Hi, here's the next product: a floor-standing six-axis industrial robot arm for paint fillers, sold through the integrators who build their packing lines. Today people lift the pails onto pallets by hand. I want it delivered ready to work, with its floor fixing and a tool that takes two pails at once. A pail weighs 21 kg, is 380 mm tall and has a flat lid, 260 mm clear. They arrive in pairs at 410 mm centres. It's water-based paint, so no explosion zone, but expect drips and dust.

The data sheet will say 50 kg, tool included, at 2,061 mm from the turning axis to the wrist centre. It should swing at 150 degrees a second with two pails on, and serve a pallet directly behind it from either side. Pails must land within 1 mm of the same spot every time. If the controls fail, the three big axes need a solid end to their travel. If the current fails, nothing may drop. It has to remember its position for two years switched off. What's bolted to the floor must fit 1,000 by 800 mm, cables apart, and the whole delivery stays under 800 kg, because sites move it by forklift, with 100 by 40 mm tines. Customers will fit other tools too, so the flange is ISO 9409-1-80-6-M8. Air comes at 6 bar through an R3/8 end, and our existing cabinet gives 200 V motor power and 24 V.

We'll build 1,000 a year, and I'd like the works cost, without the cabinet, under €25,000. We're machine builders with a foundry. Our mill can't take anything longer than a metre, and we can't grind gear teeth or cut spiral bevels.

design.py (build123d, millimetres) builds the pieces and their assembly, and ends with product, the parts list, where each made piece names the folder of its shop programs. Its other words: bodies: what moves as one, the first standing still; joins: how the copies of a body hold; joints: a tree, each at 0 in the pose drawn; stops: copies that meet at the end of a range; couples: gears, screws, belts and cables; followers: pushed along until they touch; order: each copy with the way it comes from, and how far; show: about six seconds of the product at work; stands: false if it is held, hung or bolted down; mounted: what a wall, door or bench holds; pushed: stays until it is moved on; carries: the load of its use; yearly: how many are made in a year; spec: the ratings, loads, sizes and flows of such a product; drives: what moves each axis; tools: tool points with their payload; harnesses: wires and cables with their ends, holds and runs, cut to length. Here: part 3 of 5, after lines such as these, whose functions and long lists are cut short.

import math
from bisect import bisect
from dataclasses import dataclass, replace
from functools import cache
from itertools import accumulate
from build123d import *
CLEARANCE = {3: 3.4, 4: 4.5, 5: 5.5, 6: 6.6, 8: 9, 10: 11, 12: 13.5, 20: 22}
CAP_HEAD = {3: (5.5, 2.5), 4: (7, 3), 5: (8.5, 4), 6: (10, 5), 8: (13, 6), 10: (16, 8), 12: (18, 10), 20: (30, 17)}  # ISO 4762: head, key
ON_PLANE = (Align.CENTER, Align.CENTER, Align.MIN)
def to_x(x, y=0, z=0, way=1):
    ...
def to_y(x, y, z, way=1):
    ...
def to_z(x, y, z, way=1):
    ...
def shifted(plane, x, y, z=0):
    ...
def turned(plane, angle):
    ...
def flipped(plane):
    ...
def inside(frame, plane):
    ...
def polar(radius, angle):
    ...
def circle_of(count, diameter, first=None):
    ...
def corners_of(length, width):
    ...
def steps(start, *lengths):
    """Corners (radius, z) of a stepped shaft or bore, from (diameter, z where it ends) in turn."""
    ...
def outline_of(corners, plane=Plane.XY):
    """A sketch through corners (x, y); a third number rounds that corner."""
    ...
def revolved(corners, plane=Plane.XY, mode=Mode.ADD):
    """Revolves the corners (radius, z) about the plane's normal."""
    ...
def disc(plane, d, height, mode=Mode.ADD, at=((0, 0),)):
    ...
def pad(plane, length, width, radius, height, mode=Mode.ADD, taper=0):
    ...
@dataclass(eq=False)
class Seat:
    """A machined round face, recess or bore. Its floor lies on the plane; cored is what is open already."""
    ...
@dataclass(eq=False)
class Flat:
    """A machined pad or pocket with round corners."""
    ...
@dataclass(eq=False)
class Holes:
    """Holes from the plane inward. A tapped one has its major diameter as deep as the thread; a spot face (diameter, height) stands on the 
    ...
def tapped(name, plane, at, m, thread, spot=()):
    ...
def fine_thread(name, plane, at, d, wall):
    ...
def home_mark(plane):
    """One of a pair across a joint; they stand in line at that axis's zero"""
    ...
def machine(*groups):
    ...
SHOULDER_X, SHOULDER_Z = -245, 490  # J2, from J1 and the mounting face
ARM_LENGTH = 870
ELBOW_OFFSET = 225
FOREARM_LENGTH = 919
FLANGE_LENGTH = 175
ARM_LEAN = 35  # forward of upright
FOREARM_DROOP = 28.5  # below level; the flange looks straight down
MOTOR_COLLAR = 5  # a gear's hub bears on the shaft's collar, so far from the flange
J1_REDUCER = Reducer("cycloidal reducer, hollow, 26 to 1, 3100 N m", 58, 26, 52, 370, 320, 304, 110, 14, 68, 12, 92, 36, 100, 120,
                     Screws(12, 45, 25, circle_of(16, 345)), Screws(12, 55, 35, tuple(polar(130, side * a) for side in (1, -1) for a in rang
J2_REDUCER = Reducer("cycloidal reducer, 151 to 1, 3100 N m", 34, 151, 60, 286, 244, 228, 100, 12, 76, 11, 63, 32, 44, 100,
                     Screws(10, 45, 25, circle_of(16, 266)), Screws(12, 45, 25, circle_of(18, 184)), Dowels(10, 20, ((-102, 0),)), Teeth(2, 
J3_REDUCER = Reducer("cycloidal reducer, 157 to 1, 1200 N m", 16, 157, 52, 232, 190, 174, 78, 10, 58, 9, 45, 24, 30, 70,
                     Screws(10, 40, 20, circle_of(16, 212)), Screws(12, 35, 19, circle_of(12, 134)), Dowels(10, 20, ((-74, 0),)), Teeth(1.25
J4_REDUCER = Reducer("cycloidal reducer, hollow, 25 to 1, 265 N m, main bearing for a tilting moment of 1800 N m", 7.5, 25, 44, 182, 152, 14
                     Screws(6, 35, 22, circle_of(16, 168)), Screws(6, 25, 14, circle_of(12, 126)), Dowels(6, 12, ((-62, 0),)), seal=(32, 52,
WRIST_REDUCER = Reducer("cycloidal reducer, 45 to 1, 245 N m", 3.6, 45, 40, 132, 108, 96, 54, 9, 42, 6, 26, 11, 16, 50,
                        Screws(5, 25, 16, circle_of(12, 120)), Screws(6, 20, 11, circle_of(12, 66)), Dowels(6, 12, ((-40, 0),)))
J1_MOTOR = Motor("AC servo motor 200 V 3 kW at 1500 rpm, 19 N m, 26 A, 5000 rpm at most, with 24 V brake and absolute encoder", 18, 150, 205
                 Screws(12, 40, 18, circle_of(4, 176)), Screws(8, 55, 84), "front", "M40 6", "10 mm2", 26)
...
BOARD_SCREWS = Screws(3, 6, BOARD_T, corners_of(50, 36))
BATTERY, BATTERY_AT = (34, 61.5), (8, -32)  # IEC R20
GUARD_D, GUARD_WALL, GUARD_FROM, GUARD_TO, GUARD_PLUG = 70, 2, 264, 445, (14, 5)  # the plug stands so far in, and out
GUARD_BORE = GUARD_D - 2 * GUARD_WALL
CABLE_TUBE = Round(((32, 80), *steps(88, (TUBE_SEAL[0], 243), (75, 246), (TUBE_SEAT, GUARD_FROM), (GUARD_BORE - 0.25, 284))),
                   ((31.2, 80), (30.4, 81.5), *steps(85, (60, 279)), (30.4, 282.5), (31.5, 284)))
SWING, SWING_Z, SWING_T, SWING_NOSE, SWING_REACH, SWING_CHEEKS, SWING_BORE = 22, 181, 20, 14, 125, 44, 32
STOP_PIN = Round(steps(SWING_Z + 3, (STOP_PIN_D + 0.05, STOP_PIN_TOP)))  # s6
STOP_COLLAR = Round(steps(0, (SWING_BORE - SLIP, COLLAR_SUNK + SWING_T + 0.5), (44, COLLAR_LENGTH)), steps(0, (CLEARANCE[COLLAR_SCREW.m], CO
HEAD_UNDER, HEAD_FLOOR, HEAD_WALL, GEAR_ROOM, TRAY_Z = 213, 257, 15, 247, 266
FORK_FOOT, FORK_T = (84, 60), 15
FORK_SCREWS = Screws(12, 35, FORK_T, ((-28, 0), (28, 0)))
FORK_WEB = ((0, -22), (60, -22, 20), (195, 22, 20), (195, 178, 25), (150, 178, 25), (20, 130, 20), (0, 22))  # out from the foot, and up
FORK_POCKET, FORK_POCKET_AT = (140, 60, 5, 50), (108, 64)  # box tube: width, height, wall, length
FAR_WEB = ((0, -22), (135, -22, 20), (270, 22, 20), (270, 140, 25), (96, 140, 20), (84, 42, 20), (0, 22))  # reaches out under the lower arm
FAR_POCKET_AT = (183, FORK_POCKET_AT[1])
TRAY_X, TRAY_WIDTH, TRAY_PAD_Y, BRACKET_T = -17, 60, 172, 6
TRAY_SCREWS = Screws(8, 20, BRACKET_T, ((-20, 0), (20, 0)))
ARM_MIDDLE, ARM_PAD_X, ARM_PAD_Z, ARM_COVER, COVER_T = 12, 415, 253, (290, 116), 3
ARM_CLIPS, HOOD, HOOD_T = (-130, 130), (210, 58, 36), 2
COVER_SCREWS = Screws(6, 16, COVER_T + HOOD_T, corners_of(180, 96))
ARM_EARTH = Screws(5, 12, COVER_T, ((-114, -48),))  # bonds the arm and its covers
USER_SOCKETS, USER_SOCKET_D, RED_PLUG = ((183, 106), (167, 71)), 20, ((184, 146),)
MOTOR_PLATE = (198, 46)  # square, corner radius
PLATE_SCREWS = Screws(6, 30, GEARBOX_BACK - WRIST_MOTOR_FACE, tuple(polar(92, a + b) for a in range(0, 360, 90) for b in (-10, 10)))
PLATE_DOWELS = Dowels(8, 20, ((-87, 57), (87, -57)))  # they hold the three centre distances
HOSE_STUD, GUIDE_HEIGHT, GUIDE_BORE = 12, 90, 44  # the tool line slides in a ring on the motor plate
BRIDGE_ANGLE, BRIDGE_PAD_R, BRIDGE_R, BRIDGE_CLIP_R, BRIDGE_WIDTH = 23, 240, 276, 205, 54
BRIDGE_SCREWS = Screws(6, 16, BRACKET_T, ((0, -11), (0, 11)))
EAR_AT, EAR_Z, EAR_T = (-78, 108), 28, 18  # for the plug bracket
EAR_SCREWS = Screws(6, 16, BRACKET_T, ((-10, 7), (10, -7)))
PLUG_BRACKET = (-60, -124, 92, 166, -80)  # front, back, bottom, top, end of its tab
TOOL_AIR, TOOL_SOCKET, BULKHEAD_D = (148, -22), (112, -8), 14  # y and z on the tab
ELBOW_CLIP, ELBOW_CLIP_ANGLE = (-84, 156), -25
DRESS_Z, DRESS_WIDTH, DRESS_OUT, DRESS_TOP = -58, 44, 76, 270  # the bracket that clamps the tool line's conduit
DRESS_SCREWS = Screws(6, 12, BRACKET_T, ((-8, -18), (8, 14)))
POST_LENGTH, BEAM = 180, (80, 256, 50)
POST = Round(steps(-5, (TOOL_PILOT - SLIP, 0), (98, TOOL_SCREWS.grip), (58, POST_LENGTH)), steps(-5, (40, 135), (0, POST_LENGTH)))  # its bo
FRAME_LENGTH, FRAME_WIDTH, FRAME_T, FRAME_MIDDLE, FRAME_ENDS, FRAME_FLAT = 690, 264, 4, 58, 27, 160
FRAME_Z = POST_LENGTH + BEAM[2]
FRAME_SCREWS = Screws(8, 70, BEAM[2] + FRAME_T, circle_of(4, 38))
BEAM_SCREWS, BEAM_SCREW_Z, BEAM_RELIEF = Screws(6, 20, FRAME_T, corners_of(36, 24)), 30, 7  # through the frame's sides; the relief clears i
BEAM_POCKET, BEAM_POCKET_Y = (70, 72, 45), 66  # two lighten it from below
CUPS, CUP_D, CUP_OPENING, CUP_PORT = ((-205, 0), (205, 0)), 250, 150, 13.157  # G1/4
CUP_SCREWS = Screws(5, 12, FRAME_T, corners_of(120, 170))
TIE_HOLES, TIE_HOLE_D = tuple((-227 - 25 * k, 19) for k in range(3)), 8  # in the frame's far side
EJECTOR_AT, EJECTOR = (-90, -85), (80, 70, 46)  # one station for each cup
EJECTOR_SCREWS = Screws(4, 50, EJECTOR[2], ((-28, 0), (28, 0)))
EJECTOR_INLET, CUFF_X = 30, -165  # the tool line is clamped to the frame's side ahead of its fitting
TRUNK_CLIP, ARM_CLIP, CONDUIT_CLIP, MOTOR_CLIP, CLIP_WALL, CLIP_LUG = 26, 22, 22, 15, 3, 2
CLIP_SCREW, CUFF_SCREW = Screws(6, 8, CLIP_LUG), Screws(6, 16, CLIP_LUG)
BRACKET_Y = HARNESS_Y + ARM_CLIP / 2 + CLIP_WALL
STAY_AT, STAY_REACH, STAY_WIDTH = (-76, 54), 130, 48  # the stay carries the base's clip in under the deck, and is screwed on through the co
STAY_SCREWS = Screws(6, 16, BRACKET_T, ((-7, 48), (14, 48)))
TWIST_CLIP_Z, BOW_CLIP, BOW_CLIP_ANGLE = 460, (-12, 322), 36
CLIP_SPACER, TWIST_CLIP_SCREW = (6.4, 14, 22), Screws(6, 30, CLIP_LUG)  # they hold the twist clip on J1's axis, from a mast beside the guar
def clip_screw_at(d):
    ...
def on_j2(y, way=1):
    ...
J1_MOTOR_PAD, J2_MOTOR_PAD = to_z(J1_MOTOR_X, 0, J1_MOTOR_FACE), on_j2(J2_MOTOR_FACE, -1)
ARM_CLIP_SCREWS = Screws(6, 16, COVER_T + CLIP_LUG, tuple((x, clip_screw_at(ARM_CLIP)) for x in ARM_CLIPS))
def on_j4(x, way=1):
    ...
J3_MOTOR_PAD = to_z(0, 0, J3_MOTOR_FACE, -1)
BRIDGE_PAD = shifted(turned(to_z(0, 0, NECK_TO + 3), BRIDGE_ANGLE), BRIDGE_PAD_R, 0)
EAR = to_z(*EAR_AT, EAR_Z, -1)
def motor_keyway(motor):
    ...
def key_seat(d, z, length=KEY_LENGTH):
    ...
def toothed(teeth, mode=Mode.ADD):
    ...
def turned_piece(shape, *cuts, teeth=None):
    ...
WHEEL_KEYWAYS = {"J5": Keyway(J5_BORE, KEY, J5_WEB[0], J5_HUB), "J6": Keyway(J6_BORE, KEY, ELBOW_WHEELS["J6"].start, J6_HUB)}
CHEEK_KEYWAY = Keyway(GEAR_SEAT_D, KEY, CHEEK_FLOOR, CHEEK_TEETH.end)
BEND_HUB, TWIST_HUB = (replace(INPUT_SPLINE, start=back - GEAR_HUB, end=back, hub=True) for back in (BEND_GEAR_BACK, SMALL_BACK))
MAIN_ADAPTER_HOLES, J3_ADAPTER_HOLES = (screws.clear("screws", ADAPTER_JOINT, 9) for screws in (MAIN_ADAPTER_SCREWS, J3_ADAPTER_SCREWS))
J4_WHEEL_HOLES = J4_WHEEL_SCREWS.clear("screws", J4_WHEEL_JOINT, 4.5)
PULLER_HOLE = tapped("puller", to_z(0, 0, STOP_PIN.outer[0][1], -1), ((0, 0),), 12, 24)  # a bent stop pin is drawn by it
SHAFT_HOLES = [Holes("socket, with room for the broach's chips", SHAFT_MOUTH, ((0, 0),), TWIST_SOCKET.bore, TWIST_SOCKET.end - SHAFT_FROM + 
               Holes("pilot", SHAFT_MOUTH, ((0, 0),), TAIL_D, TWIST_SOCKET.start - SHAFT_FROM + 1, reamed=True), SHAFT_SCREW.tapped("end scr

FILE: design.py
CROSS_KEY_SEAT, TUBE_KEY_SEAT, SHAFT_KEY_SEAT = key_seat(GEAR_SEAT_D, CROSS_KEY_AT), key_seat(B6806[0], TUBE_KEY_AT), key_seat(B6003[0], SHAFT_KEY_AT)
CARTRIDGE_HOLES = CARTRIDGE_SCREWS.clear("screws", to_z(0, 0, CARTRIDGE_SEAT))
TRUNNION_HOLES = TRUNNION_SCREWS.clear("screws", to_z(0, 0, TRUNNION_SEAT), 5.5)
SIDE_HOLES = SIDE_SCREWS.clear("screws", to_z(0, 0, CHEEK_FLOOR))
FLANGE_HOLES = [FLANGE_SCREWS.clear("carrier screws", Plane.XY, 6.5), TOOL_SCREWS.tapped("tool screws", to_z(0, 0, TOOL_FACE), TOOL_FACE),
                Holes("dowel", to_z(0, 0, TOOL_FACE), TOOL_DOWEL, 8, TOOL_FACE + 1, reamed=True), replace(WRIST_REDUCER.dowel.holes(Plane.XY, -1), depth=7),
                home_mark(to_x(-TOOL_FLANGE.outer[-1][0], 0, TOOL_FACE / 2, -1))]


def make_main_input_gear():
    return turned_piece(MAIN_GEAR, motor_keyway(J1_MOTOR), teeth=MAIN_TEETH)


def make_j3_input_gear():
    return turned_piece(J3_GEAR, motor_keyway(J3_MOTOR), teeth=J3_TEETH)


def make_main_adapter():
    return turned_piece(MAIN_ADAPTER, MAIN_ADAPTER_HOLES)


def make_j3_adapter():
    return turned_piece(J3_ADAPTER, J3_ADAPTER_HOLES)


def make_cable_tube():
    return turned_piece(CABLE_TUBE)


def make_cable_guard():
    with BuildPart() as guard:
        sleeve(steps(GUARD_FROM, (GUARD_D, GUARD_TO)), steps(GUARD_FROM, (GUARD_BORE, GUARD_TO)))
    return guard.part


def make_stop_pin():
    return turned_piece(STOP_PIN, PULLER_HOLE)


def make_stop_collar():
    return turned_piece(STOP_COLLAR)


def make_pinion_quill():
    return turned_piece(QUILL)


def make_j4_pinion():
    return turned_piece(PINIONS["J4"], motor_keyway(WRIST_MOTOR), teeth=ELBOW_PINIONS["J4"])


def make_j5_pinion():
    return turned_piece(PINIONS["J5"], motor_keyway(WRIST_MOTOR), teeth=ELBOW_PINIONS["J5"])


def make_j6_pinion():
    return turned_piece(PINIONS["J6"], motor_keyway(WRIST_MOTOR), teeth=ELBOW_PINIONS["J6"])


def make_j4_wheel():
    return turned_piece(WHEELS["J4"], J4_WHEEL_HOLES, teeth=ELBOW_WHEELS["J4"])


def make_j5_wheel():
    with BuildPart() as wheel:
        add(turned_piece(WHEELS["J5"], WHEEL_KEYWAYS["J5"], teeth=ELBOW_WHEELS["J5"]))
        disc(to_z(0, 0, ELBOW_WHEELS["J5"].start, -1), CIRCLIP_GROOVE, CIRCLIP_SLOT, Mode.SUBTRACT)
    return wheel.part


def make_j6_wheel():
    return turned_piece(WHEELS["J6"], WHEEL_KEYWAYS["J6"], teeth=ELBOW_WHEELS["J6"])


def make_outer_drive_tube():
    return turned_piece(DRIVE_TUBE, TUBE_KEY_SEAT, TUBE_SPLINE)


def make_inner_drive_shaft():
    return turned_piece(DRIVE_SHAFT, SHAFT_KEY_SEAT, *SHAFT_HOLES, TWIST_SOCKET)


def make_bend_pinion():
    return turned_piece(BEND_PINION, BEND_SOCKET, teeth=LARGE_MITRE)


def make_bend_gear():
    return turned_piece(BEND_GEAR, BEND_HUB, teeth=LARGE_MITRE)


def make_twist_pinion():
    return turned_piece(TWIST_PINION, TAIL_SPLINE, teeth=SMALL_MITRE)

def make_mitre_shaft():
    return turned_piece(CROSS_SHAFT, CROSS_KEY_SEAT, teeth=SMALL_MITRE)


def make_twist_gear():
    return turned_piece(TWIST_GEAR, TWIST_HUB, teeth=SMALL_MITRE)


def make_cheek_gear():
    return turned_piece(CHEEK_GEAR, CHEEK_KEYWAY, teeth=CHEEK_TEETH)


def make_bend_cartridge():
    return turned_piece(CARTRIDGE, CARTRIDGE_HOLES)


def make_bend_spacer():
    return turned_piece(BEND_SPACER)


def make_twist_spacer():
    return turned_piece(TWIST_SPACER)


def make_mitre_spacer():
    return turned_piece(MITRE_SPACER)


def make_trunnion():
    return turned_piece(TRUNNION, TRUNNION_HOLES)


def make_side_cartridge():
    return turned_piece(SIDE_CARTRIDGE, SIDE_HOLES)


def make_tool_flange():
    return turned_piece(TOOL_FLANGE, *FLANGE_HOLES)


MOTOR_STATIONS = [to_z(x, y, 0) for x, y in WRIST_MOTOR_AT.values()]
GUIDE_SEAT = turned(to_x(MOTOR_PLATE[0] / 2, 0, PLATE_SCREWS.grip / 2), 90)
MOTOR_PLATE_CUTS = {
    "motor side": [*(Seat("motor pilot", flipped(station.offset(depth)), WRIST_MOTOR.pilot, depth, fit=True) for station, depth in zip(MOTOR_STATIONS, (QUILL_SHOULDER, 4.5, 4.5))),
                   Seat("quill seat", flipped(MOTOR_STATIONS[0].offset(MOTOR_PLATE_T + 0.5)), QUILL_BORE, MOTOR_PLATE_T + 0.5 - QUILL_SHOULDER, fit=True),
                   *(Seat("way for the pinion", flipped(station.offset(MOTOR_PLATE_T + 0.5)), PINION_WAY, MOTOR_PLATE_T - 4) for station in MOTOR_STATIONS[1:]),
                   *(replace(WRIST_MOTOR.screws.tapped("motor screws", flipped(station)), depth=16, thread=14) for station in MOTOR_STATIONS)],
    "gear side": [Seat("room for the shaft's end screw", to_z(0, 0, 14), 16, PLATE_SCREWS.grip - 14)],  # lies between the motors' blind holes
    "jig": [PLATE_SCREWS.clear("plate screws", to_z(0, 0, PLATE_SCREWS.grip, -1)), replace(PLATE_DOWELS.holes(Plane.XY, -1), depth=PLATE_SCREWS.grip + 1),
            tapped("hose guide", GUIDE_SEAT, ((0, 0),), 8, HOSE_STUD + 2)]}


def motor_plate_blank():
    with BuildPart() as plate:
        pad(Plane.XY, MOTOR_PLATE[0], MOTOR_PLATE[0], MOTOR_PLATE[1], PLATE_SCREWS.grip)
    return plate.part


def make_motor_plate():
    with BuildPart() as plate:
        add(motor_plate_blank())
        machine(*MOTOR_PLATE_CUTS.values())
    return plate.part


# ---------------------------------------------------------------- plate and sheet

BEND_RADIUS = 1.5  # inside, in thicknesses


def bent(path, t, width):
    """A strip across y whose middle follows the corners (x, z)."""
    with BuildSketch(Plane.XZ) as profile:
        with BuildLine():
            FilletPolyline(*path, radius=(BEND_RADIUS + 0.5) * t)
        trace(line_width=t)
    extrude(profile.sketch, width / 2, both=True)


def beside_clip(at, angle, d):
    """Where the screw lies of a clip whose bundle runs through at, at that angle."""
    x, y = polar(clip_screw_at(d), angle + 90)
    return at[0] + x, at[1] + y


FLOOR_HOLES = [BASE_BOLTS.tapped("base bolts", to_z(0, 0, PLATE_T), PLATE_T), Holes("dowels", to_z(0, 0, PLATE_T), BASE_DOWELS, BASE_DOWEL_D, PLATE_T + 1, reamed=True)]


def floor_plate_blank():
    with BuildPart() as plate:
        with BuildSketch(to_z(PLATE_X, 0, 0)):
            RectangleRounded(PLATE_LENGTH, PLATE_WIDTH, 8)
            with Locations(*ANCHORS):
                Circle(13, mode=Mode.SUBTRACT)
        extrude(amount=PLATE_T)
    return plate.part


def drilled(blank, holes):
    with BuildPart() as piece:
        add(blank)
        machine(holes)
    return piece.part


def make_floor_plate():
    return drilled(floor_plate_blank(), FLOOR_HOLES)


PANEL_OUTSIDE = to_z(0, 0, PANEL_T)
CONNECTOR_HOLES = [*(INLET_SCREWS.tapped("inlet screws", shifted(PANEL_OUTSIDE, *at), PANEL_T) for at in (POWER_INLET, SIGNAL_INLET)),
                   fine_thread("user sockets and air inlet", PANEL_OUTSIDE, (*USER_INLETS, AIR_INLET), USER_SOCKET_D, PANEL_T),
                   EARTH_SCREW.tapped("earth screw", shifted(PANEL_OUTSIDE, *EARTH_STUD), PANEL_T)]
BATTERY_HOLES = [BOARD_SCREWS.tapped("standoffs", shifted(PANEL_OUTSIDE, *BOARD_AT), PANEL_T),
                 CLIP_SCREW.tapped("battery clip", shifted(PANEL_OUTSIDE, *beside_clip(BATTERY_AT, 0, BATTERY[0])), PANEL_T)]


def hatch_blank(hatch, *inlets):
    with BuildPart() as plate:
        with BuildSketch():
            RectangleRounded(hatch.width, PANEL[1], PANEL_R)
            with Locations(*hatch.screws.at):
                Circle(CLEARANCE[hatch.screws.m] / 2, mode=Mode.SUBTRACT)
        extrude(amount=PANEL_T)
        for at in inlets:
            pad(to_z(*at, 0), *INLET_CUTOUT, 2, PANEL_T, Mode.SUBTRACT)
    return plate.part


def make_connector_plate():
    return drilled(hatch_blank(CONNECTOR_HATCH, POWER_INLET, SIGNAL_INLET), CONNECTOR_HOLES)


def make_battery_plate():
    return drilled(hatch_blank(BATTERY_HATCH), BATTERY_HOLES)


def make_connector_gasket():
    with BuildPart() as gasket:
        pad(Plane.XY, *PANEL, PANEL_R, GASKET_T)
        disc(Plane.XY, GASKET_SPACER[1], GASKET_T, Mode.SUBTRACT, PANEL_SCREWS.at)
        for hatch in HATCHES:
            pad(to_z(hatch.x, 0, 0), hatch.window, WINDOW_HEIGHT, WINDOW_R, GASKET_T, Mode.SUBTRACT)
    return gasket.part


def make_base_cover():
    with BuildPart() as cover:
        disc(Plane.XY, BASE_COVER_D, BASE_COVER_SCREWS.grip)
        disc(Plane.XY, CLEARANCE[BASE_COVER_SCREWS.m], BASE_COVER_SCREWS.grip, Mode.SUBTRACT, BASE_COVER_SCREWS.at)
    return cover.part


def make_arm_cover():
    with BuildPart() as cover:
        with BuildSketch():
            RectangleRounded(*ARM_COVER, 13)
            with Locations(*COVER_SCREWS.at, *ARM_CLIP_SCREWS.at):
                Circle(CLEARANCE[COVER_SCREWS.m] / 2, mode=Mode.SUBTRACT)
        extrude(amount=COVER_T)
        disc(Plane.XY, CLEARANCE[ARM_EARTH.m], COVER_T, Mode.SUBTRACT, ARM_EARTH.at)
    return cover.part


HOOD_HALF = ((HOOD[1] / 2, HOOD[2]), (HOOD[1] / 2, HOOD_T / 2), (ARM_COVER[1] / 2, HOOD_T / 2))
HOOD_PATH = (*((-x, z) for x, z in HOOD_HALF[::-1]), *HOOD_HALF)


def make_cable_cover():
    with BuildPart() as hood:
        bent(HOOD_PATH, HOOD_T, HOOD[0])
        disc(turned(Plane.XY, 90), CLEARANCE[COVER_SCREWS.m], HOOD_T, Mode.SUBTRACT, COVER_SCREWS.at)
    return hood.part


TRAY_NEAR = TRUNK_CLIP / 2 + CLIP_WALL + CLIP_SPACER[2]
TRAY_PATH = ((TRAY_NEAR + BRACKET_T / 2, TWIST_CLIP_Z - TRAY_Z + 9), (TRAY_NEAR + BRACKET_T / 2, BRACKET_T / 2), (BRACKET_Y + BRACKET_T / 2, BRACKET_T / 2), (BRACKET_Y + BRACKET_T / 2, 70))
TRAY_FRAME = Plane((TRAY_X, 0, TRAY_Z), x_dir=(0, 1, 0), z_dir=(0, 0, 1))
TRAY_CLIPS = [Plane((TRAY_NEAR, TRAY_X, TWIST_CLIP_Z - TRAY_Z), x_dir=(0, 0, 1), z_dir=(-1, 0, 0)),
              turned(to_x(BRACKET_Y, TRAY_X - BOW_CLIP[0], BOW_CLIP[1] - TRAY_Z, -1), -BOW_CLIP_ANGLE)]


def clip_hole(seat, d):
    return CLIP_SCREW.tapped("clip screw", shifted(seat, 0, clip_screw_at(d)), BRACKET_T)


TRAY_HOLES = [clip_hole(seat, d) for seat, d in zip(TRAY_CLIPS, (TRUNK_CLIP, ARM_CLIP))]


def harness_tray_blank():
    with BuildPart() as tray:
        bent(TRAY_PATH, BRACKET_T, TRAY_WIDTH)
        disc(turned(to_z(TRAY_PAD_Y, 0, 0), 90), CLEARANCE[TRAY_SCREWS.m], BRACKET_T, Mode.SUBTRACT, TRAY_SCREWS.at)
    return tray.part


def make_harness_tray():
    return drilled(harness_tray_blank(), TRAY_HOLES)


BRIDGE_TOP = BRACKET_Y - BRIDGE_PAD.origin.Z
BRIDGE_OUT, BRIDGE_IN = BRIDGE_R - BRIDGE_PAD_R, BRIDGE_CLIP_R - BRIDGE_PAD_R
BRIDGE_PATH = ((-14, BRACKET_T / 2), (BRIDGE_OUT, BRACKET_T / 2), (BRIDGE_OUT, BRIDGE_TOP + BRACKET_T / 2), (BRIDGE_IN - 11, BRIDGE_TOP + BRACKET_T / 2))
BRIDGE_CLIP = to_z(BRIDGE_IN, 4, BRIDGE_TOP, -1)
BRIDGE_HOLES = [clip_hole(BRIDGE_CLIP, ARM_CLIP)]


def harness_bridge_blank():
    with BuildPart() as bridge:
        bent(BRIDGE_PATH, BRACKET_T, BRIDGE_WIDTH)
        disc(Plane.XY, CLEARANCE[BRIDGE_SCREWS.m], BRACKET_T, Mode.SUBTRACT, BRIDGE_SCREWS.at)
    return bridge.part


def make_harness_bridge():
    return drilled(harness_bridge_blank(), BRIDGE_HOLES)


PLUG_BRACKET_Y = (PLUG_BRACKET[2] + PLUG_BRACKET[3]) / 2
PLUG_BRACKET_PATH = ((PLUG_BRACKET[0], EAR_Z - BRACKET_T / 2), (PLUG_BRACKET[1] + BRACKET_T / 2, EAR_Z - BRACKET_T / 2), (PLUG_BRACKET[1] + BRACKET_T / 2, PLUG_BRACKET[4]))
PLUG_BRACKET_CLIP = turned(to_z(ELBOW_CLIP[0], ELBOW_CLIP[1] - PLUG_BRACKET_Y, EAR_Z), 180 + ELBOW_CLIP_ANGLE)
BULKHEADS = [to_x(PLUG_BRACKET[1], y - PLUG_BRACKET_Y, z, -1) for y, z in (TOOL_AIR, TOOL_SOCKET)]
DRESS_FRAME = to_y(PLUG_BRACKET[1], 0, DRESS_Z)
PLUG_BRACKET_HOLES = [clip_hole(PLUG_BRACKET_CLIP, MOTOR_CLIP), *(fine_thread("bulkhead", seat, ((0, 0),), BULKHEAD_D, BRACKET_T) for seat in BULKHEADS),
                      DRESS_SCREWS.tapped("conduit bracket", inside(DRESS_FRAME, to_x(0, way=-1)), BRACKET_T)]


def plug_bracket_blank():
    with BuildPart() as bracket:
        bent(PLUG_BRACKET_PATH, BRACKET_T, PLUG_BRACKET[3] - PLUG_BRACKET[2])
        disc(shifted(EAR, 0, PLUG_BRACKET_Y), CLEARANCE[EAR_SCREWS.m], BRACKET_T, Mode.SUBTRACT, EAR_SCREWS.at)
    return bracket.part


def make_plug_bracket():
    return drilled(plug_bracket_blank(), PLUG_BRACKET_HOLES)


STAY_PATH = ((-STAY_REACH - 10, BRACKET_T / 2), (BRACKET_T / 2, BRACKET_T / 2), (BRACKET_T / 2, 60))
STAY_CLIP = to_z(-STAY_REACH, 8, 0, -1)
STAY_HOLES = [clip_hole(STAY_CLIP, TRUNK_CLIP)]


def harness_stay_blank():
    with BuildPart() as stay:
        bent(STAY_PATH, BRACKET_T, STAY_WIDTH)
        disc(to_x(0), CLEARANCE[STAY_SCREWS.m], BRACKET_T, Mode.SUBTRACT, STAY_SCREWS.at)
    return stay.part


def make_harness_stay():
    return drilled(harness_stay_blank(), STAY_HOLES)


DRESS_PATH = ((-BRACKET_T / 2, -30), (-BRACKET_T / 2, 48), (-DRESS_OUT - BRACKET_T / 2, 48), (-DRESS_OUT - BRACKET_T / 2, DRESS_TOP - PLUG_BRACKET_Y + 10))
DRESS_CLIP = Plane((-DRESS_OUT, -10, DRESS_TOP - PLUG_BRACKET_Y), x_dir=(0, 0, -1), z_dir=(1, 0, 0))
DRESS_HOLES = [clip_hole(DRESS_CLIP, CONDUIT_CLIP)]


def conduit_bracket_blank():
    with BuildPart() as bracket:
        bent(DRESS_PATH, BRACKET_T, DRESS_WIDTH)
        disc(to_x(0, way=-1), CLEARANCE[DRESS_SCREWS.m], BRACKET_T, Mode.SUBTRACT, DRESS_SCREWS.at)
    return bracket.part


def make_conduit_bracket():
    return drilled(conduit_bracket_blank(), DRESS_HOLES)


def make_swinging_stop():
    """Its nose points along +x; at full swing a flank lies flat on a cheek."""
    cos, sin = polar(1, SWING)
    half = ((SWING_REACH, SWING_NOSE, SWING_NOSE - 1), ((SWING_CHEEKS - SWING_NOSE * cos) / sin, SWING_NOSE, 20), (30, (SWING_CHEEKS - 30 * sin) / cos, 10), (-30, 28, 22))
    with BuildPart() as stop:
        extrude(outline_of((*half, *((x, -y, r) for x, y, r in half[::-1]))), SWING_T, dir=(0, 0, 1))
        disc(Plane.XY, SWING_BORE + 0.3, SWING_T, Mode.SUBTRACT)
    return stop.part


def make_fork_bracket_foot():
    with BuildPart() as foot:
        with BuildSketch():
            RectangleRounded(*FORK_FOOT, 10)
            with Locations(*FORK_SCREWS.at):
                Circle(7, mode=Mode.SUBTRACT)
        extrude(amount=FORK_T)
    return foot.part


def fork_web(outline, pocket_at):
    width, height, wall, _ = FORK_POCKET
    with BuildPart() as web:
        extrude(outline_of(outline), FORK_T, dir=(0, 0, 1))
        pad(to_z(*pocket_at, 0), width + 0.4, height + 0.4, 2 * wall, FORK_T, Mode.SUBTRACT)
    return web.part


def make_fork_bracket_web():
    return fork_web(FORK_WEB, FORK_POCKET_AT)


def make_far_fork_web():
    return fork_web(FAR_WEB, FAR_POCKET_AT)


def make_fork_pocket():
    width, height, wall, length = FORK_POCKET
    with BuildPart() as pocket:
        with BuildSketch():
            RectangleRounded(width, height, 2 * wall)
            RectangleRounded(width - 2 * wall, height - 2 * wall, wall, mode=Mode.SUBTRACT)
        extrude(amount=length / 2, both=True)
    return pocket.part


def make_battery_board():
    with BuildPart() as board:
        with BuildSketch():
            Rectangle(*BOARD)
            with Locations(*BOARD_SCREWS.at):
                Circle(1.6, mode=Mode.SUBTRACT)
        extrude(amount=BOARD_T)
    return board.part


# ---------------------------------------------------------------- gripper

POST_HOLES = [TOOL_SCREWS.clear("flange screws", to_z(0, 0, TOOL_SCREWS.grip, -1)), Holes("dowel", to_z(0, 0, 0, -1), TOOL_DOWEL, 8, TOOL_SCREWS.grip + 1, reamed=True),
              FRAME_SCREWS.tapped("frame screws", to_z(0, 0, POST_LENGTH))]
BEAM_ENDS = [to_y(0, way * BEAM[1] / 2, BEAM_SCREW_Z, way) for way in (1, -1)]
BEAM_CUTS = {"under": [Holes("frame screws", to_z(0, 0, 0, -1), FRAME_SCREWS.at, CLEARANCE[FRAME_SCREWS.m], BEAM[2] + 1),
                       *(Flat("pocket", to_z(0, way * BEAM_POCKET_Y, BEAM_POCKET[2], -1), *BEAM_POCKET) for way in (1, -1)),
                       *(Flat("relief", to_z(0, way * BEAM[1] / 2, BEAM_RELIEF, -1), BEAM[0] + 20, 2 * BEAM_RELIEF, BEAM_RELIEF, BEAM_RELIEF) for way in (1, -1))],
             "jig": [BEAM_SCREWS.tapped("side screws", end) for end in BEAM_ENDS]}
CUFF_SEAT = turned(to_y(CUFF_X, -FRAME_WIDTH / 2, EJECTOR_INLET, -1), 180)
CUFF_NUT_SEAT = flipped(shifted(CUFF_SEAT, 0, clip_screw_at(MOTOR_CLIP), -FRAME_T))
FRAME_SIDE = (FRAME_WIDTH - FRAME_T) / 2
FRAME_PATH = ((-FRAME_SIDE, FRAME_MIDDLE), (-FRAME_SIDE, FRAME_T / 2), (FRAME_SIDE, FRAME_T / 2), (FRAME_SIDE, FRAME_MIDDLE))
FRAME_FLOOR = turned(to_z(0, 0, FRAME_T), -90)
FRAME_HOLES = [EJECTOR_SCREWS.tapped("ejector screws", shifted(FRAME_FLOOR, *EJECTOR_AT), FRAME_T)]


def make_gripper_post():
    return turned_piece(POST, *POST_HOLES)


def make_gripper_beam():
    with BuildPart() as beam:
        Box(*BEAM, align=ON_PLANE)
        machine(*BEAM_CUTS.values())
    return beam.part


def gripper_frame_blank():
    with BuildPart() as frame:
        bent(FRAME_PATH, FRAME_T, FRAME_LENGTH)
        for end in (-0.5, 0.5):  # the sides taper toward both ends
            wedge = ((end * FRAME_FLAT, FRAME_MIDDLE), (end * FRAME_LENGTH, FRAME_ENDS), (end * FRAME_LENGTH, FRAME_MIDDLE))
            extrude(outline_of(wedge, Plane.YZ), FRAME_WIDTH, both=True, mode=Mode.SUBTRACT)
        under = FRAME_FLOOR.offset(-FRAME_T)
        disc(under, CLEARANCE[FRAME_SCREWS.m], FRAME_T, Mode.SUBTRACT, FRAME_SCREWS.at)
        disc(under, CUP_OPENING, FRAME_T, Mode.SUBTRACT, CUPS)
        for at in CUPS:
            disc(shifted(under, *at), CLEARANCE[CUP_SCREWS.m], FRAME_T, Mode.SUBTRACT, CUP_SCREWS.at)
        disc(inside(FRAME_FLOOR, to_y(0, FRAME_WIDTH / 2, 0, -1)), TIE_HOLE_D, FRAME_T, Mode.SUBTRACT, TIE_HOLES)
        disc(to_x(-FRAME_WIDTH / 2, -EJECTOR_AT[0], FRAME_T + EJECTOR_INLET), 18, FRAME_T, Mode.SUBTRACT)
        disc(inside(FRAME_FLOOR, flipped(CUFF_NUT_SEAT)), CLEARANCE[CUFF_SCREW.m], FRAME_T, Mode.SUBTRACT)
        for end in BEAM_ENDS:
            disc(inside(FRAME_FLOOR, end), CLEARANCE[BEAM_SCREWS.m], FRAME_T, Mode.SUBTRACT, BEAM_SCREWS.at)
    return frame.part


def make_gripper_frame():
    return drilled(gripper_frame_blank(), FRAME_HOLES)


# ---------------------------------------------------------------- bought units


def sleeve(outer, inner=(), mode=Mode.ADD):
    inner = inner or ((0, outer[0][1]), (0, outer[-1][1]))
    revolved([*outer, *inner[::-1]], turned(Plane.XY, 180), mode)


def shaft_key(d, width, start, end):
    with Locations((0, 0, start)):
        Box(d / 2 + KEY_PROUD[width], width, end - start, align=(Align.MIN, Align.CENTER, Align.MIN))


def hex_socket(plane, across, depth):
    with BuildSketch(plane) as hexagon:
        RegularPolygon(across / 2, 6, major_radius=False)
    extrude(hexagon.sketch, -depth, mode=Mode.SUBTRACT)


O_RING_CORD, O_RING_SQUEEZE, O_RING_BELOW = 3, 0.5, 7
ECCENTRIC, PIN_SIZE = 0.005, 0.012  # of a reducer's carrier diameter


def thread_depth(screws):
    return screws.length - screws.grip + 2


def race_levels(unit):
    return -unit.lip - 5 - unit.race, 3 - unit.length


def disc_thickness(unit):
    low, high = unit.room
    return (high - low) * (0.46 if unit.planets else 0.35)


@cache
def make_reducer_case(unit):
    low, high = race_levels(unit)[1] + unit.race, race_levels(unit)[0]
    flange_top, ring, groove = unit.case_screws.grip - unit.seat, unit.out_d - unit.race, -unit.seat - O_RING_BELOW
    shroud = [(2 * unit.crank_r + unit.planets.tip_d + 2.5, -unit.length - 1)] if unit.planets else []
    with BuildPart() as case:
        spigot = unit.body_d - SLIP
        sleeve(steps(-unit.back, (spigot, groove - 2), (unit.body_d - 2 * (O_RING_CORD - O_RING_SQUEEZE), groove + 2), (spigot, -unit.seat), (unit.flange_d, flange_top), (unit.body_d, -unit.lip)),
               steps(-unit.back, *shroud, (unit.out_d + 0.4, low), (ring, high), (unit.out_d + 0.4, -unit.lip)))
        disc(to_z(0, 0, unit.room[0] + 0.5), 2 * PIN_SIZE * unit.out_d, unit.room[1] - unit.room[0] - 1, at=circle_of(unit.pins, ring))
        disc(to_z(0, 0, -unit.seat), CLEARANCE[unit.case_screws.m], unit.case_screws.grip, Mode.SUBTRACT, unit.case_screws.at)
    return case.part


@cache
def make_reducer_carrier(unit):
    (low, high), narrow = unit.room, unit.out_d - 2 * unit.race
    with BuildPart() as carrier:
        sleeve(steps(high, (narrow, -unit.lip - 5), (unit.out_d - SLIP, 0)), steps(high, (unit.bore, -CARRIER_RECESS), (unit.pilot, 0)))
        if unit.seal:
            disc(to_z(0, 0, -CARRIER_RECESS, -1), *unit.seal[1:], Mode.SUBTRACT)
        sleeve(steps(-unit.length, (unit.out_d, 3 - unit.length), (narrow, low)), steps(-unit.length, (unit.bore, low)))
        disc(to_z(0, 0, low), 1.2 * unit.crank_d, high - low, at=circle_of(3, 2 * unit.crank_r))
        disc(to_z(0, 0, -unit.length), unit.crank_d + 0.1, unit.length - unit.lip - 5, Mode.SUBTRACT, circle_of(3, 2 * unit.crank_r, 0))
        disc(to_z(0, 0, -thread_depth(unit.out_screws)), unit.out_screws.m, thread_depth(unit.out_screws), Mode.SUBTRACT, unit.out_screws.at)
        disc(to_z(0, 0, -unit.dowel.length / 2), unit.dowel.d, unit.dowel.length, Mode.SUBTRACT, unit.dowel.at)
    return carrier.part


@cache
def make_reducer_bearing(unit):
    inner, b = unit.out_d / 2 - unit.race + 0.05, unit.race
    with BuildPart() as bearing:
        revolved([(inner, 0.1), (inner + b + 0.15, 0.1), (inner + b + 0.15, b - 0.1), (inner, b - 0.1)])
        for z in (0, 0.8 * b):
            revolved([(inner + 0.3 * b, z), (inner + 0.7 * b, z), (inner + 0.7 * b, z + 0.2 * b), (inner + 0.3 * b, z + 0.2 * b)], mode=Mode.SUBTRACT)
    return bearing.part


@cache
def make_reducer_disc(unit):  # its lobes stop short of the pins
    throw, pin = ECCENTRIC * unit.out_d, PIN_SIZE * unit.out_d
    tip, lobes = (unit.out_d - unit.race) / 2 - pin - 0.2, unit.pins - 1
    with BuildPart() as cycloid:
        with BuildSketch():
            rim = [polar(tip - throw * (1, 0, 1, 2)[k % 4], 90 * k / lobes) for k in range(4 * lobes + 1)]
            add(Face(Wire([Edge.make_three_point_arc(*rim[k:k + 3]) for k in range(0, 4 * lobes, 2)])))
            Circle(unit.bore / 2 + throw, mode=Mode.SUBTRACT)
            with PolarLocations(unit.crank_r, 6):
                Circle(0.6 * unit.crank_d + throw + 0.1, mode=Mode.SUBTRACT)
        extrude(amount=disc_thickness(unit))
    return cycloid.part


@cache
def make_reducer_crank(unit):
    (low, high), thick = unit.room, disc_thickness(unit)
    with BuildPart() as crank:
        if unit.planets:
            toothed(unit.planets)
        else:
            disc(to_z(0, 0, low + thick + 1), 2 * unit.crank_r - unit.bore - 1, high - low - 2 * thick - 2)
        start = unit.planets.end if unit.planets else -unit.length
        disc(to_z(0, 0, start), unit.crank_d, -unit.lip - 5.2 - start)
        for way, z in ((1, low + 0.3), (-1, high - 0.3 - thick)):
            disc(to_z(way * ECCENTRIC * unit.out_d, 0, z), 1.2 * unit.crank_d, thick)
    return crank.part


def make_j1_reducer_input():
    with BuildPart() as gear:
        toothed(CENTRE_TEETH)
        disc(to_z(0, 0, -J1_REDUCER.length), J1_REDUCER.bore - 0.2, J1_REDUCER.length + CENTRE_TEETH.start)
        disc(to_z(0, 0, -J1_REDUCER.length), 78, 2 * J1_REDUCER.length, Mode.SUBTRACT)
    return gear.part


J4_INPUT_FACE = WRIST_MOTOR_FACE + ELBOW_WHEELS["J4"].end - J4_FACE
WRIST_INPUT_END = -WRIST_REDUCER.length - INPUT_COLLAR - INPUT_LENGTH


def make_j4_reducer_input():
    with BuildPart() as hollow:
        start = WRIST_MOTOR_FACE + TUBE_BEARING + B6806[2] - J4_FACE
        sleeve(steps(start, (B6806[1] - SLIP, J4_INPUT_FACE), (68, -J4_REDUCER.length - 0.5), (J4_REDUCER.bore - 0.2, -13)), steps(start, (38, -13)))
        disc(to_z(0, 0, J4_INPUT_FACE), J4_WHEEL_SCREWS.m, 6, Mode.SUBTRACT, J4_WHEEL_SCREWS.at)
    return hollow.part


@cache
def make_wrist_reducer_input():
    with BuildPart() as shaft:
        sleeve(steps(WRIST_INPUT_END, (INPUT_SPLINE.bore + JOURNAL, WRIST_INPUT_END + INPUT_LENGTH), (WRIST_REDUCER.bore + 3, -WRIST_REDUCER.length - 0.05),
                     (WRIST_REDUCER.bore - 0.1, -3.95), (WRIST_REDUCER.bore + 3, -2.5)))
        toothed(replace(INPUT_SPLINE, start=WRIST_INPUT_END, end=WRIST_INPUT_END + INPUT_LENGTH))
        disc(to_z(0, 0, WRIST_INPUT_END), MITRE_SCREW.m, MITRE_SCREW.length, Mode.SUBTRACT)
    return shaft.part


def motor_levels(motor):
    """Depths at which the winding begins and ends, the brake begins and ends, and the encoder's cap begins."""
    return [-round(share * motor.length) for share in (0.12, 0.58, 0.66, 0.82, 0.88)]


def motor_bearing(motor):
    return motor.shaft_d + 4, 2 * motor.shaft_d + 6, round(0.06 * motor.length)


@cache
def make_motor_frame(motor):
    size, screws, (front, rear, brake, brake_end, cap) = motor.frame, motor.screws, motor_levels(motor)
    bore, seat, _ = motor_bearing(motor)
    with BuildPart() as frame:
        pad(to_z(0, 0, -screws.grip), size, size, size / 10, screws.grip)
        disc(to_z(0, 0, -screws.grip), CLEARANCE[screws.m], screws.grip, Mode.SUBTRACT, screws.at)
        disc(Plane.XY, motor.pilot - SLIP, 4)
        across = 2 * math.hypot(*screws.at[0]) - CAP_HEAD[screws.m][0] - 2
        for start, end, less in ((front, -screws.grip, 0), (rear, front, 3), (cap, rear, 0)):  # end shields and the stack between them
            with BuildSketch(Plane.XY.offset(start)):
                Rectangle(size - less, size - less)
                Rectangle(across - less, across - less, rotation=45, mode=Mode.INTERSECT)
            extrude(amount=end - start)
        revolved([(0, -motor.length), (0.4 * size, -motor.length, size / 20), (0.42 * size, cap), (0, cap)])
        for side in (1, -1):
            disc(flipped(motor.socket(side)), 0.19 * size, 26)
        mouth = motor.socket(0).offset(-6)
        pad(flipped(turned(mouth, 90 * (motor.plugs != "side"))), 0.5 * size, 0.25 * size, 4, 22)  # terminal box
        if motor.plugs == "front":
            pad(to_x(0.3 * size, 0, motor.mouths - 14 - motor.length), 0.44 * size, 26, 4, 0.25 * size)
        sleeve(steps(4 - motor.length, (0.4 * size, brake_end), (0.72 * size, brake), (seat, rear), (0.86 * size, front), (seat, -2), (bore + 0.4, 4)), mode=Mode.SUBTRACT)
        if motor.seal:
            disc(to_z(0, 0, 4, -1), *motor.seal[1:], Mode.SUBTRACT)
    return frame.part


@cache
def make_motor_stator(motor):
    size, (front, rear, *_) = motor.frame, motor_levels(motor)
    with BuildPart() as stator:
        sleeve(steps(rear + 2, (0.76 * size, rear + 14), (0.86 * size, front - 14), (0.76 * size, front - 2)), steps(rear + 2, (0.5 * size + 1.5, front - 2)))
    return stator.part


@cache
def make_motor_rotor(motor):
    (front, rear, brake, brake_end, _), bore = motor_levels(motor), motor_bearing(motor)[0]
    with BuildPart() as rotor:
        sleeve(steps(10 - motor.length, (8, brake_end + 1), (bore, brake - 5), (0.6 * motor.frame, brake - 1), (bore, rear + 12), (0.5 * motor.frame, front - 12),
                     (bore, MOTOR_COLLAR), (motor.shaft_d, motor.shaft)))
        shaft_key(motor.shaft_d, motor.key, MOTOR_COLLAR + 3, motor.shaft - 5)
        disc(to_z(0, 0, motor.gear_screw.grip - motor.gear_screw.length - 2), motor.gear_screw.m, motor.shaft, Mode.SUBTRACT)
    return rotor.part


@cache
def make_motor_brake(motor):
    size, (_, _, brake, brake_end, _) = motor.frame, motor_levels(motor)
    with BuildPart() as magnet:
        sleeve(steps(brake_end, (0.72 * size, brake - 10), (0.64 * size, brake - 5.3)), steps(brake_end, (motor_bearing(motor)[0] + 4, brake - 5.3)))
    return magnet.part

@cache
def make_motor_encoder(motor):
    with BuildPart() as encoder:
        sleeve(steps(8 - motor.length, (0.4 * motor.frame, motor_levels(motor)[3] - 3)), steps(8 - motor.length, (8.4, motor_levels(motor)[3] - 3)))
    return encoder.part


@cache
def make_ring(bore, outside, width):
    """A washer, a spacer, a shim, or a motor's sealed bearing."""
    with BuildPart() as ring:
        sleeve(steps(0, (outside, width)), steps(0, (bore, width)))
    return ring.part


def make_circlip():
    """As it sits in its groove; it thins toward the lugs."""
    outer = CIRCLIP_GROOVE / 2
    reach = outer - CIRCLIP_LUG + CIRCLIP_HOLE
    turn = math.degrees(math.asin((CIRCLIP_GAP / 2 + CIRCLIP_HOLE) / reach))
    with BuildPart() as circlip:
        with BuildSketch() as flat:
            Circle(outer + CIRCLIP_BACK)
            with Locations((0, -0.2 * CIRCLIP_BACK)):
                Circle(outer - 0.8 * CIRCLIP_BACK, mode=Mode.SUBTRACT)
            with Locations(Rot(0, 0, turn) * Pos(-CIRCLIP_GAP / 4, -outer)):
                Rectangle(2 * CIRCLIP_HOLE + CIRCLIP_GAP / 2, 2 * CIRCLIP_LUG)
            mirror(about=Plane.YZ)
            Circle(outer, mode=Mode.INTERSECT)
            Rectangle(CIRCLIP_GAP, 2 * outer, align=(Align.CENTER, Align.MAX), mode=Mode.SUBTRACT)
            fillet(flat.vertices(), 0.2 * CIRCLIP_BACK)
            with Locations(*(polar(reach, side * turn - 90) for side in (1, -1))):
                Circle(CIRCLIP_HOLE / 2, mode=Mode.SUBTRACT)
        extrude(amount=CIRCLIP_T)
    return circlip.part


def ball_track(size):
    return (size[0] + size[1]) / 4, 0.135 * (size[1] - size[0])


@cache
def make_bearing_ring(size, outer):
    middle, ball = ball_track(size)
    with BuildPart() as ring:
        add(make_ring(2 * middle + 1.4 * ball, *size[1:]) if outer else make_ring(size[0], 2 * middle - 1.4 * ball, size[2]))
        with Locations((0, 0, size[2] / 2)):
            Torus(middle, ball + 0.04, mode=Mode.SUBTRACT)
    return ring.part


@cache
def make_bearing_balls(size):
    middle, ball = ball_track(size)
    with BuildPart() as balls:
        sleeve(steps(size[2] / 2 - 0.4 * ball, (2 * middle + 0.6 * ball, size[2] / 2 + 0.4 * ball)), steps(size[2] / 2 - 0.4 * ball, (2 * middle - 0.6 * ball, size[2] / 2 + 0.4 * ball)))
        with Locations((0, 0, size[2] / 2)), PolarLocations(middle, 2 * int(0.6 * middle / ball) + 1):
            Sphere(ball)
    return balls.part


NEEDLE_D, NEEDLE_COUNT, NEEDLE_CUP_WALL = 2.5, 29, 1


def make_needle_cup():
    bore, outside, width = HK2816
    with BuildPart() as cup:
        disc(Plane.XY, outside, width)
        fillet(cup.edges().filter_by(GeomType.CIRCLE), 0.8 * NEEDLE_CUP_WALL)
        sleeve(steps(0, (bore + 1, NEEDLE_CUP_WALL), (outside - 2 * NEEDLE_CUP_WALL, width - NEEDLE_CUP_WALL), (bore + 1, width)), mode=Mode.SUBTRACT)
    return cup.part


def make_needle_rollers():
    middle, start, end = HK2816[0] + NEEDLE_D, NEEDLE_CUP_WALL + 0.1, HK2816[2] - NEEDLE_CUP_WALL - 0.1
    with BuildPart() as rollers:
        sleeve(steps(start, (middle + 1.2, end)), steps(start, (middle - 1, end)))
        disc(to_z(0, 0, start + 0.7), NEEDLE_D - 0.02, end - start - 1.4, at=circle_of(NEEDLE_COUNT, middle, 0))
    return rollers.part


def make_guard_plug():
    sunk, proud = GUARD_PLUG
    with BuildPart() as plug:
        revolved([(TRUNK_CLIP / 2 + 4, -sunk), (GUARD_BORE / 2 - 1, -sunk), (GUARD_BORE / 2, 3 - sunk), (GUARD_BORE / 2, 0), (GUARD_D / 2, 0), (GUARD_D / 2, proud - 2),
                  (TRUNK_CLIP / 2, proud), (TRUNK_CLIP / 2, 6 - sunk)])
    return plug.part


@cache
def make_lip_seal(size):
    r, h, w = size[0] / 2, (size[1] - size[0]) / 2, size[2]
    shape = ((0.93, 0), (1, 0.1), (1, 0.9), (0.93, 1), (0.74, 1), (0.72, 0.28), (0.3, 0.28), (0.28, 0.55), (0.4, 0.62), (0.4, 0.8), (0.24, 0.95), (0, 0.74), (0, 0.68), (0.18, 0.28), (0.2, 0))
    with BuildPart() as seal:
        revolved([(r + a * h, b * w) for a, b in shape])
    return seal.part


def o_ring_bore(unit):
    return unit.body_d - 2 * (O_RING_CORD - O_RING_SQUEEZE)


@cache
def make_o_ring(bore, cord=O_RING_CORD):
    with BuildPart() as ring:
        Torus((bore + cord) / 2, cord / 2)
    return ring.part


@cache
def make_cap_screw(m, length):
    head, key = CAP_HEAD[m]
    with BuildPart() as screw:
        revolved([(0, -length), (0.45 * m, -length), (m / 2, 0.05 * m - length), (m / 2, 0), (head / 2, 0), (head / 2, 0.9 * m), (head / 2 - 0.1 * m, m), (0, m)])
        hex_socket(to_z(0, 0, m), key, 0.55 * m)
    return screw.part


@cache
def make_socket_plug(d, length, key):
    with BuildPart() as plug:
        disc(to_z(0, 0, -length), d, length)
        chamfer(plug.edges().filter_by(GeomType.CIRCLE), 0.4)
        hex_socket(Plane.XY, key, length / 2)
    return plug.part


@cache
def make_dowel(d, length):
    with BuildPart() as dowel:
        disc(Plane.XY, d, length)
        chamfer(dowel.edges().filter_by(GeomType.CIRCLE), d / 10)
    return dowel.part


@cache
def make_parallel_key(length):
    with BuildPart() as key:
        pad(Plane.XY, length, KEY, KEY / 2, KEY)
    return key.part


SHIMS = {"Bend shim": (40.1, 44, SHIM), "Twist shim": (15.1, 21, SHIM), "Mitre shim": (20.1, 28, SHIM), "Gear shim": (15.1, 21, SHIM)}


@cache
def make_stop_pad(buffer):
    r, stud = buffer.d / 2, buffer.stud
    with BuildPart() as bumper:
        revolved([(0, -stud.length), (stud.m / 2, -stud.length), (stud.m / 2, 0), (r, 0), (r, 3), (r - 1, buffer.height, 3), (0, buffer.height)])
    return bumper.part


def make_clip_nut():
    with BuildPart() as nut:
        with BuildSketch():
            RegularPolygon(5, 6, major_radius=False)
            Circle(CUFF_SCREW.m / 2, mode=Mode.SUBTRACT)
        extrude(amount=5.2)
    return nut.part


@cache
def make_bearing_nut(size):
    thread, _, outside, height, face, slot = size
    with BuildPart() as nut:
        revolved([(thread / 2, 0), (face / 2, 0), (outside / 2, height / 4), (outside / 2, height), (thread / 2, height)])
        with PolarLocations(outside / 2, 4, 45):
            Box(4, slot, 3 * height, mode=Mode.SUBTRACT)
    return nut.part


@cache
def make_p_clip(d):
    with BuildPart() as clip:
        with BuildSketch(Plane.YZ):
            Rectangle(clip_screw_at(d) + 7, CLIP_LUG, align=Align.MIN)
            with Locations((0, d / 2 + CLIP_WALL)):
                Circle(d / 2 + CLIP_WALL)
                Circle(d / 2, mode=Mode.SUBTRACT)
        extrude(amount=7.5, both=True)
        disc(to_z(0, clip_screw_at(d), 0), 6.4, CLIP_LUG, Mode.SUBTRACT)
    return clip.part


INLET_INSIDE, INLET_COLLAR, HOOD_END = 18, 24, 98


@cache
def make_inlet():
    with BuildPart() as inlet:
        pad(Plane.XY, *INLET, 4, INLET_SCREWS.grip)
        pad(Plane.XY, *INLET_HOOD, 5, INLET_COLLAR)
        pad(to_z(0, 0, 0, -1), INLET_CUTOUT[0] - 1, INLET_CUTOUT[1] - 1, 2, INLET_INSIDE)
        disc(Plane.XY, CLEARANCE[INLET_SCREWS.m], INLET_SCREWS.grip, Mode.SUBTRACT, INLET_SCREWS.at)
    return inlet.part


@cache
def make_inlet_plug():
    with BuildPart() as hood:
        pad(to_z(0, 0, INLET_COLLAR), *INLET_HOOD, 5, 52)
        fillet(hood.edges().group_by(Axis.Z)[-1], 4)
        revolved([(0, 70), (16, 70), (16, HOOD_END - 10), (13, HOOD_END - 9), (12, HOOD_END), (0, HOOD_END)])
        for side in (-1, 1):  # locking levers
            pad(to_x(side * INLET_HOOD[0] / 2, 0, INLET_COLLAR + 2, side), 72, 26, 8, 2.5)
    return hood.part


@cache
def make_bulkhead(d, outside, inside):
    """A panel socket or an air coupling on a fine thread."""
    with BuildPart() as bulkhead:
        with BuildSketch():
            RegularPolygon(d / 2 + 3, 6, major_radius=False)
        extrude(amount=4)
        revolved([(0, -inside), (d / 2, -inside), (d / 2, 0), (d / 2 + 1.5, 0), (d / 2 + 1.5, outside), (d / 2 - 2, outside), (d / 2 - 2, 5), (d / 2 - 3, 5), (d / 2 - 3, outside - 0.5), (0, outside - 0.5)])
    return bulkhead.part


ELBOW_REACH, ELBOW_HEIGHT, SOCKET_ENDS = 22, 24, (14, 16)  # a bulkhead stands so far out, and in


def make_air_inlet():
    outside, inside = SOCKET_ENDS
    with BuildPart() as inlet:
        with BuildSketch():
            RegularPolygon(USER_SOCKET_D / 2 + 3, 6, major_radius=False)
        extrude(amount=outside)
        disc(to_z(0, 0, -inside), USER_SOCKET_D, inside)
        sleeve(steps(-inside, (6, 3), (AIR_PORT, outside)), mode=Mode.SUBTRACT)
    return inlet.part


@cache
def make_air_elbow(d, height, thread):
    """A push-in elbow; its hose leaves along +x."""
    with BuildPart() as elbow:
        revolved([(0, -thread), (d / 2, -thread), (d / 2, 0), (8.5, 0), (8.5, 6), (7.5, 6), (7.5, height + 8, 5), (0, height + 8)], turned(Plane.XY, 180))
        disc(to_x(0, 0, height), 14, ELBOW_REACH)
        disc(to_z(0, 0, -thread), 6, thread + height + 2, Mode.SUBTRACT)
        disc(to_x(0, 0, height), 5, ELBOW_REACH, Mode.SUBTRACT)
    return elbow.part


CUP_ELBOW_HEIGHT = 22


@cache
def make_suction_cup():
    r = CUP_D / 2
    with BuildPart() as cup:
        revolved([(CUP_PORT / 2, FRAME_T), (15, FRAME_T), (15, 0), (r - 12, 0), (r - 11, -8), (r, -17), (r - 2, -18), (r - 14, -12), (r - 27, -12), (r - 29, -5), (CUP_PORT / 2, -5)])
        disc(to_z(0, 0, 0, -1), CUP_SCREWS.m, thread_depth(CUP_SCREWS), Mode.SUBTRACT, CUP_SCREWS.at)
    return cup.part


EJECTOR_PORTS = [to_y(x, EJECTOR[1] / 2 + 8, z) for x, z in ((-20, 22), (20, 36))]  # each to its own cup
EJECTOR_SOCKET = to_x(-EJECTOR[0] / 2 - 8, 0, EJECTOR_INLET, -1)


def make_ejector():
    with BuildPart() as ejector:
        for side in (-1, 1):
            pad(to_z(side * EJECTOR[0] / 4, 0, 0), EJECTOR[0] / 2, EJECTOR[1], 1, EJECTOR[2])
        disc(Plane.XY, CLEARANCE[EJECTOR_SCREWS.m], EJECTOR[2], Mode.SUBTRACT, EJECTOR_SCREWS.at)
        disc(to_y(0, -EJECTOR[1] / 2, EJECTOR_INLET), CUP_PORT, 10, Mode.SUBTRACT)
        for port in (*EJECTOR_PORTS, EJECTOR_SOCKET):
            disc(flipped(port), 12, 8)
    return ejector.part


HOSE_D, HOSE_HEIGHT = 21, 30


def make_hose_clamp():
    with BuildPart() as clamp:
        sleeve(steps(-HOSE_STUD, (8, 0), (16, HOSE_HEIGHT - HOSE_D / 2)))
        with BuildSketch(Plane.YZ):
            with Locations((0, HOSE_HEIGHT)):
                Circle(HOSE_D / 2 + 5)
                RectangleRounded(HOSE_D + 30, 8, 2)
                Circle(HOSE_D / 2, mode=Mode.SUBTRACT)
        extrude(amount=20, both=True)
        disc(to_z(0, 0, HOSE_HEIGHT + 4), 8.5, 5, at=corners_of(22, HOSE_D + 20))
    return clamp.part


def make_hose_guide():
    with BuildPart() as guide:
        with Locations(turned(to_x(0, 0, GUIDE_HEIGHT), 90)):
            Torus(GUIDE_BORE / 2 + 7, 7)
        sleeve(steps(-HOSE_STUD, (8, 0), (16, GUIDE_HEIGHT - GUIDE_BORE), (11, GUIDE_HEIGHT - GUIDE_BORE / 2 - 7)))
    return guide.part


def make_battery():
    with BuildPart() as battery:
        disc(to_x(-BATTERY[1] / 2, 0, BATTERY[0] / 2 + CLIP_WALL), *BATTERY)
        fillet(battery.edges().filter_by(GeomType.CIRCLE), 1)
    return battery.part


@cache
def make_standoff():
    with BuildPart() as standoff:
        with BuildSketch():
            RegularPolygon(2.75, 6, major_radius=False)
        extrude(amount=STANDOFF)
        disc(to_z(0, 0, -6), BOARD_SCREWS.m, 6)
        disc(to_z(0, 0, 2), BOARD_SCREWS.m, STANDOFF, Mode.SUBTRACT)
    return standoff.part


# ---------------------------------------------------------------- where the links stand


def link_frame(origin, angle):
    x, z = polar(1, angle)
    return Plane(origin, x_dir=(x, 0, z), z_dir=(0, 1, 0))


BASE = to_z(0, 0, PLATE_T)
LOWER = link_frame((SHOULDER_X, 0, PLATE_T + SHOULDER_Z), 90 + ARM_LEAN)
ELBOW = link_frame(LOWER.from_local_coords((ARM_LENGTH, 0, 0)), 180 + FOREARM_DROOP)
FORE = shifted(ELBOW, FOREARM_LENGTH, ELBOW_OFFSET)
WRIST = link_frame(FORE.origin, -90)
TOOL = to_z(*WRIST.from_local_coords((FLANGE_LENGTH, 0, 0)), -1)
DECK = flipped(TOOL.offset(FRAME_Z))
CARRIERS = {"J1": BASE.offset(J1_FACE), "J2": LOWER.offset(J2_FACE), "J3": shifted(LOWER, ARM_LENGTH, 0, J3_FACE), "J4": inside(ELBOW, on_j4(J4_FACE)),
            "J5": WRIST.offset(J5_FACE), "J6": TOOL.offset(-TOOL_FACE)}
CASES = {**CARRIERS, "J2": inside(BASE, on_j2(J2_FACE)), "J3": ELBOW.offset(J3_FACE), "J5": FORE.offset(J5_FACE)}
UP, FAR, AHEAD = Vector(0, 0, 1), Vector(0, 1, 0), FORE.x_dir


def meshed(driver, driver_teeth, axis, teeth, contact=None):
    """Turns axis until its gear meshes with the driver's. Gives that plane, and its turns for one of the driver."""
    contact = (driver.origin + axis.origin) / 2 if contact is None else contact
    spots = [plane.to_local_coords(contact) for plane in (driver, axis)]
    first, second = (math.degrees(math.atan2(spot.Y, spot.X)) for spot in spots)
    sense = math.copysign(1, turned(driver, first).y_dir.dot(turned(axis, second).y_dir))
    ratio = sense * driver_teeth.count / teeth.count
    return turned(axis, second - ratio * first - 180 / teeth.count), ratio


def mitred(driver, axis, mitre):
    return meshed(driver, mitre, axis, mitre, driver.origin + driver.z_dir + axis.z_dir)


MOTOR_SIDE = inside(ELBOW, on_j4(WRIST_MOTOR_FACE))
MOTORS = {"J1": (J1_MOTOR, turned(flipped(inside(BASE, J1_MOTOR_PAD)), 90)), "J2": (J2_MOTOR, turned(flipped(inside(BASE, J2_MOTOR_PAD)), 90)),
          "J3": (J3_MOTOR, turned(flipped(inside(ELBOW, J3_MOTOR_PAD)), 90)),
          **{axis: (WRIST_MOTOR, shifted(MOTOR_SIDE, *at)) for axis, at in WRIST_MOTOR_AT.items()}}
TWIST_GEAR_AXIS, BEND_GEAR_AXIS = inside(WRIST, to_x(SIDE_SHAFT_X)), FORE
SIDE_AXIS, SIDE_RATIO = mitred(TWIST_GEAR_AXIS, inside(WRIST, to_z(SIDE_SHAFT_X, 0, 0, -1)), SMALL_MITRE)
CROSS_AXIS, CROSS_RATIO = meshed(SIDE_AXIS, CHEEK_TEETH, flipped(FORE), CHEEK_TEETH)
NOSE_AXIS = inside(FORE, to_x(0, way=-1))
TWIST_AXIS, TWIST_RATIO = mitred(CROSS_AXIS, NOSE_AXIS, SMALL_MITRE)
BEND_AXIS, BEND_RATIO = mitred(BEND_GEAR_AXIS, NOSE_AXIS, LARGE_MITRE)
WHEEL_AXES = {"J4": MOTOR_SIDE, "J5": flipped(BEND_AXIS.offset(MOTORS_FROM_WRIST)), "J6": flipped(TWIST_AXIS.offset(MOTORS_FROM_WRIST))}
ROTORS = {"J1": meshed(CARRIERS["J1"], CENTRE_TEETH, MOTORS["J1"][1], MAIN_TEETH),
          "J2": (MOTORS["J2"][1], -J2_REDUCER.ratio / J2_REDUCER.pins), "J3": (MOTORS["J3"][1], -J3_REDUCER.ratio / J3_REDUCER.pins),
          **{axis: meshed(WHEEL_AXES[axis], ELBOW_WHEELS[axis], MOTORS[axis][1], ELBOW_PINIONS[axis]) for axis in WHEEL_AXES}}

# ---------------------------------------------------------------- the pieces

BLUE, YELLOW = "#1c5cc0 paint", "#c39a3e paint"
# The foundry ages the aluminium castings to T6 before they are machined; their plans leave that step out
IRON, ALLOY, MILD, GEAR_STEEL, C45 = "ductile iron", "aluminium A356", "mild steel S235", "case-hardening steel 16MnCr5", "steel C45"
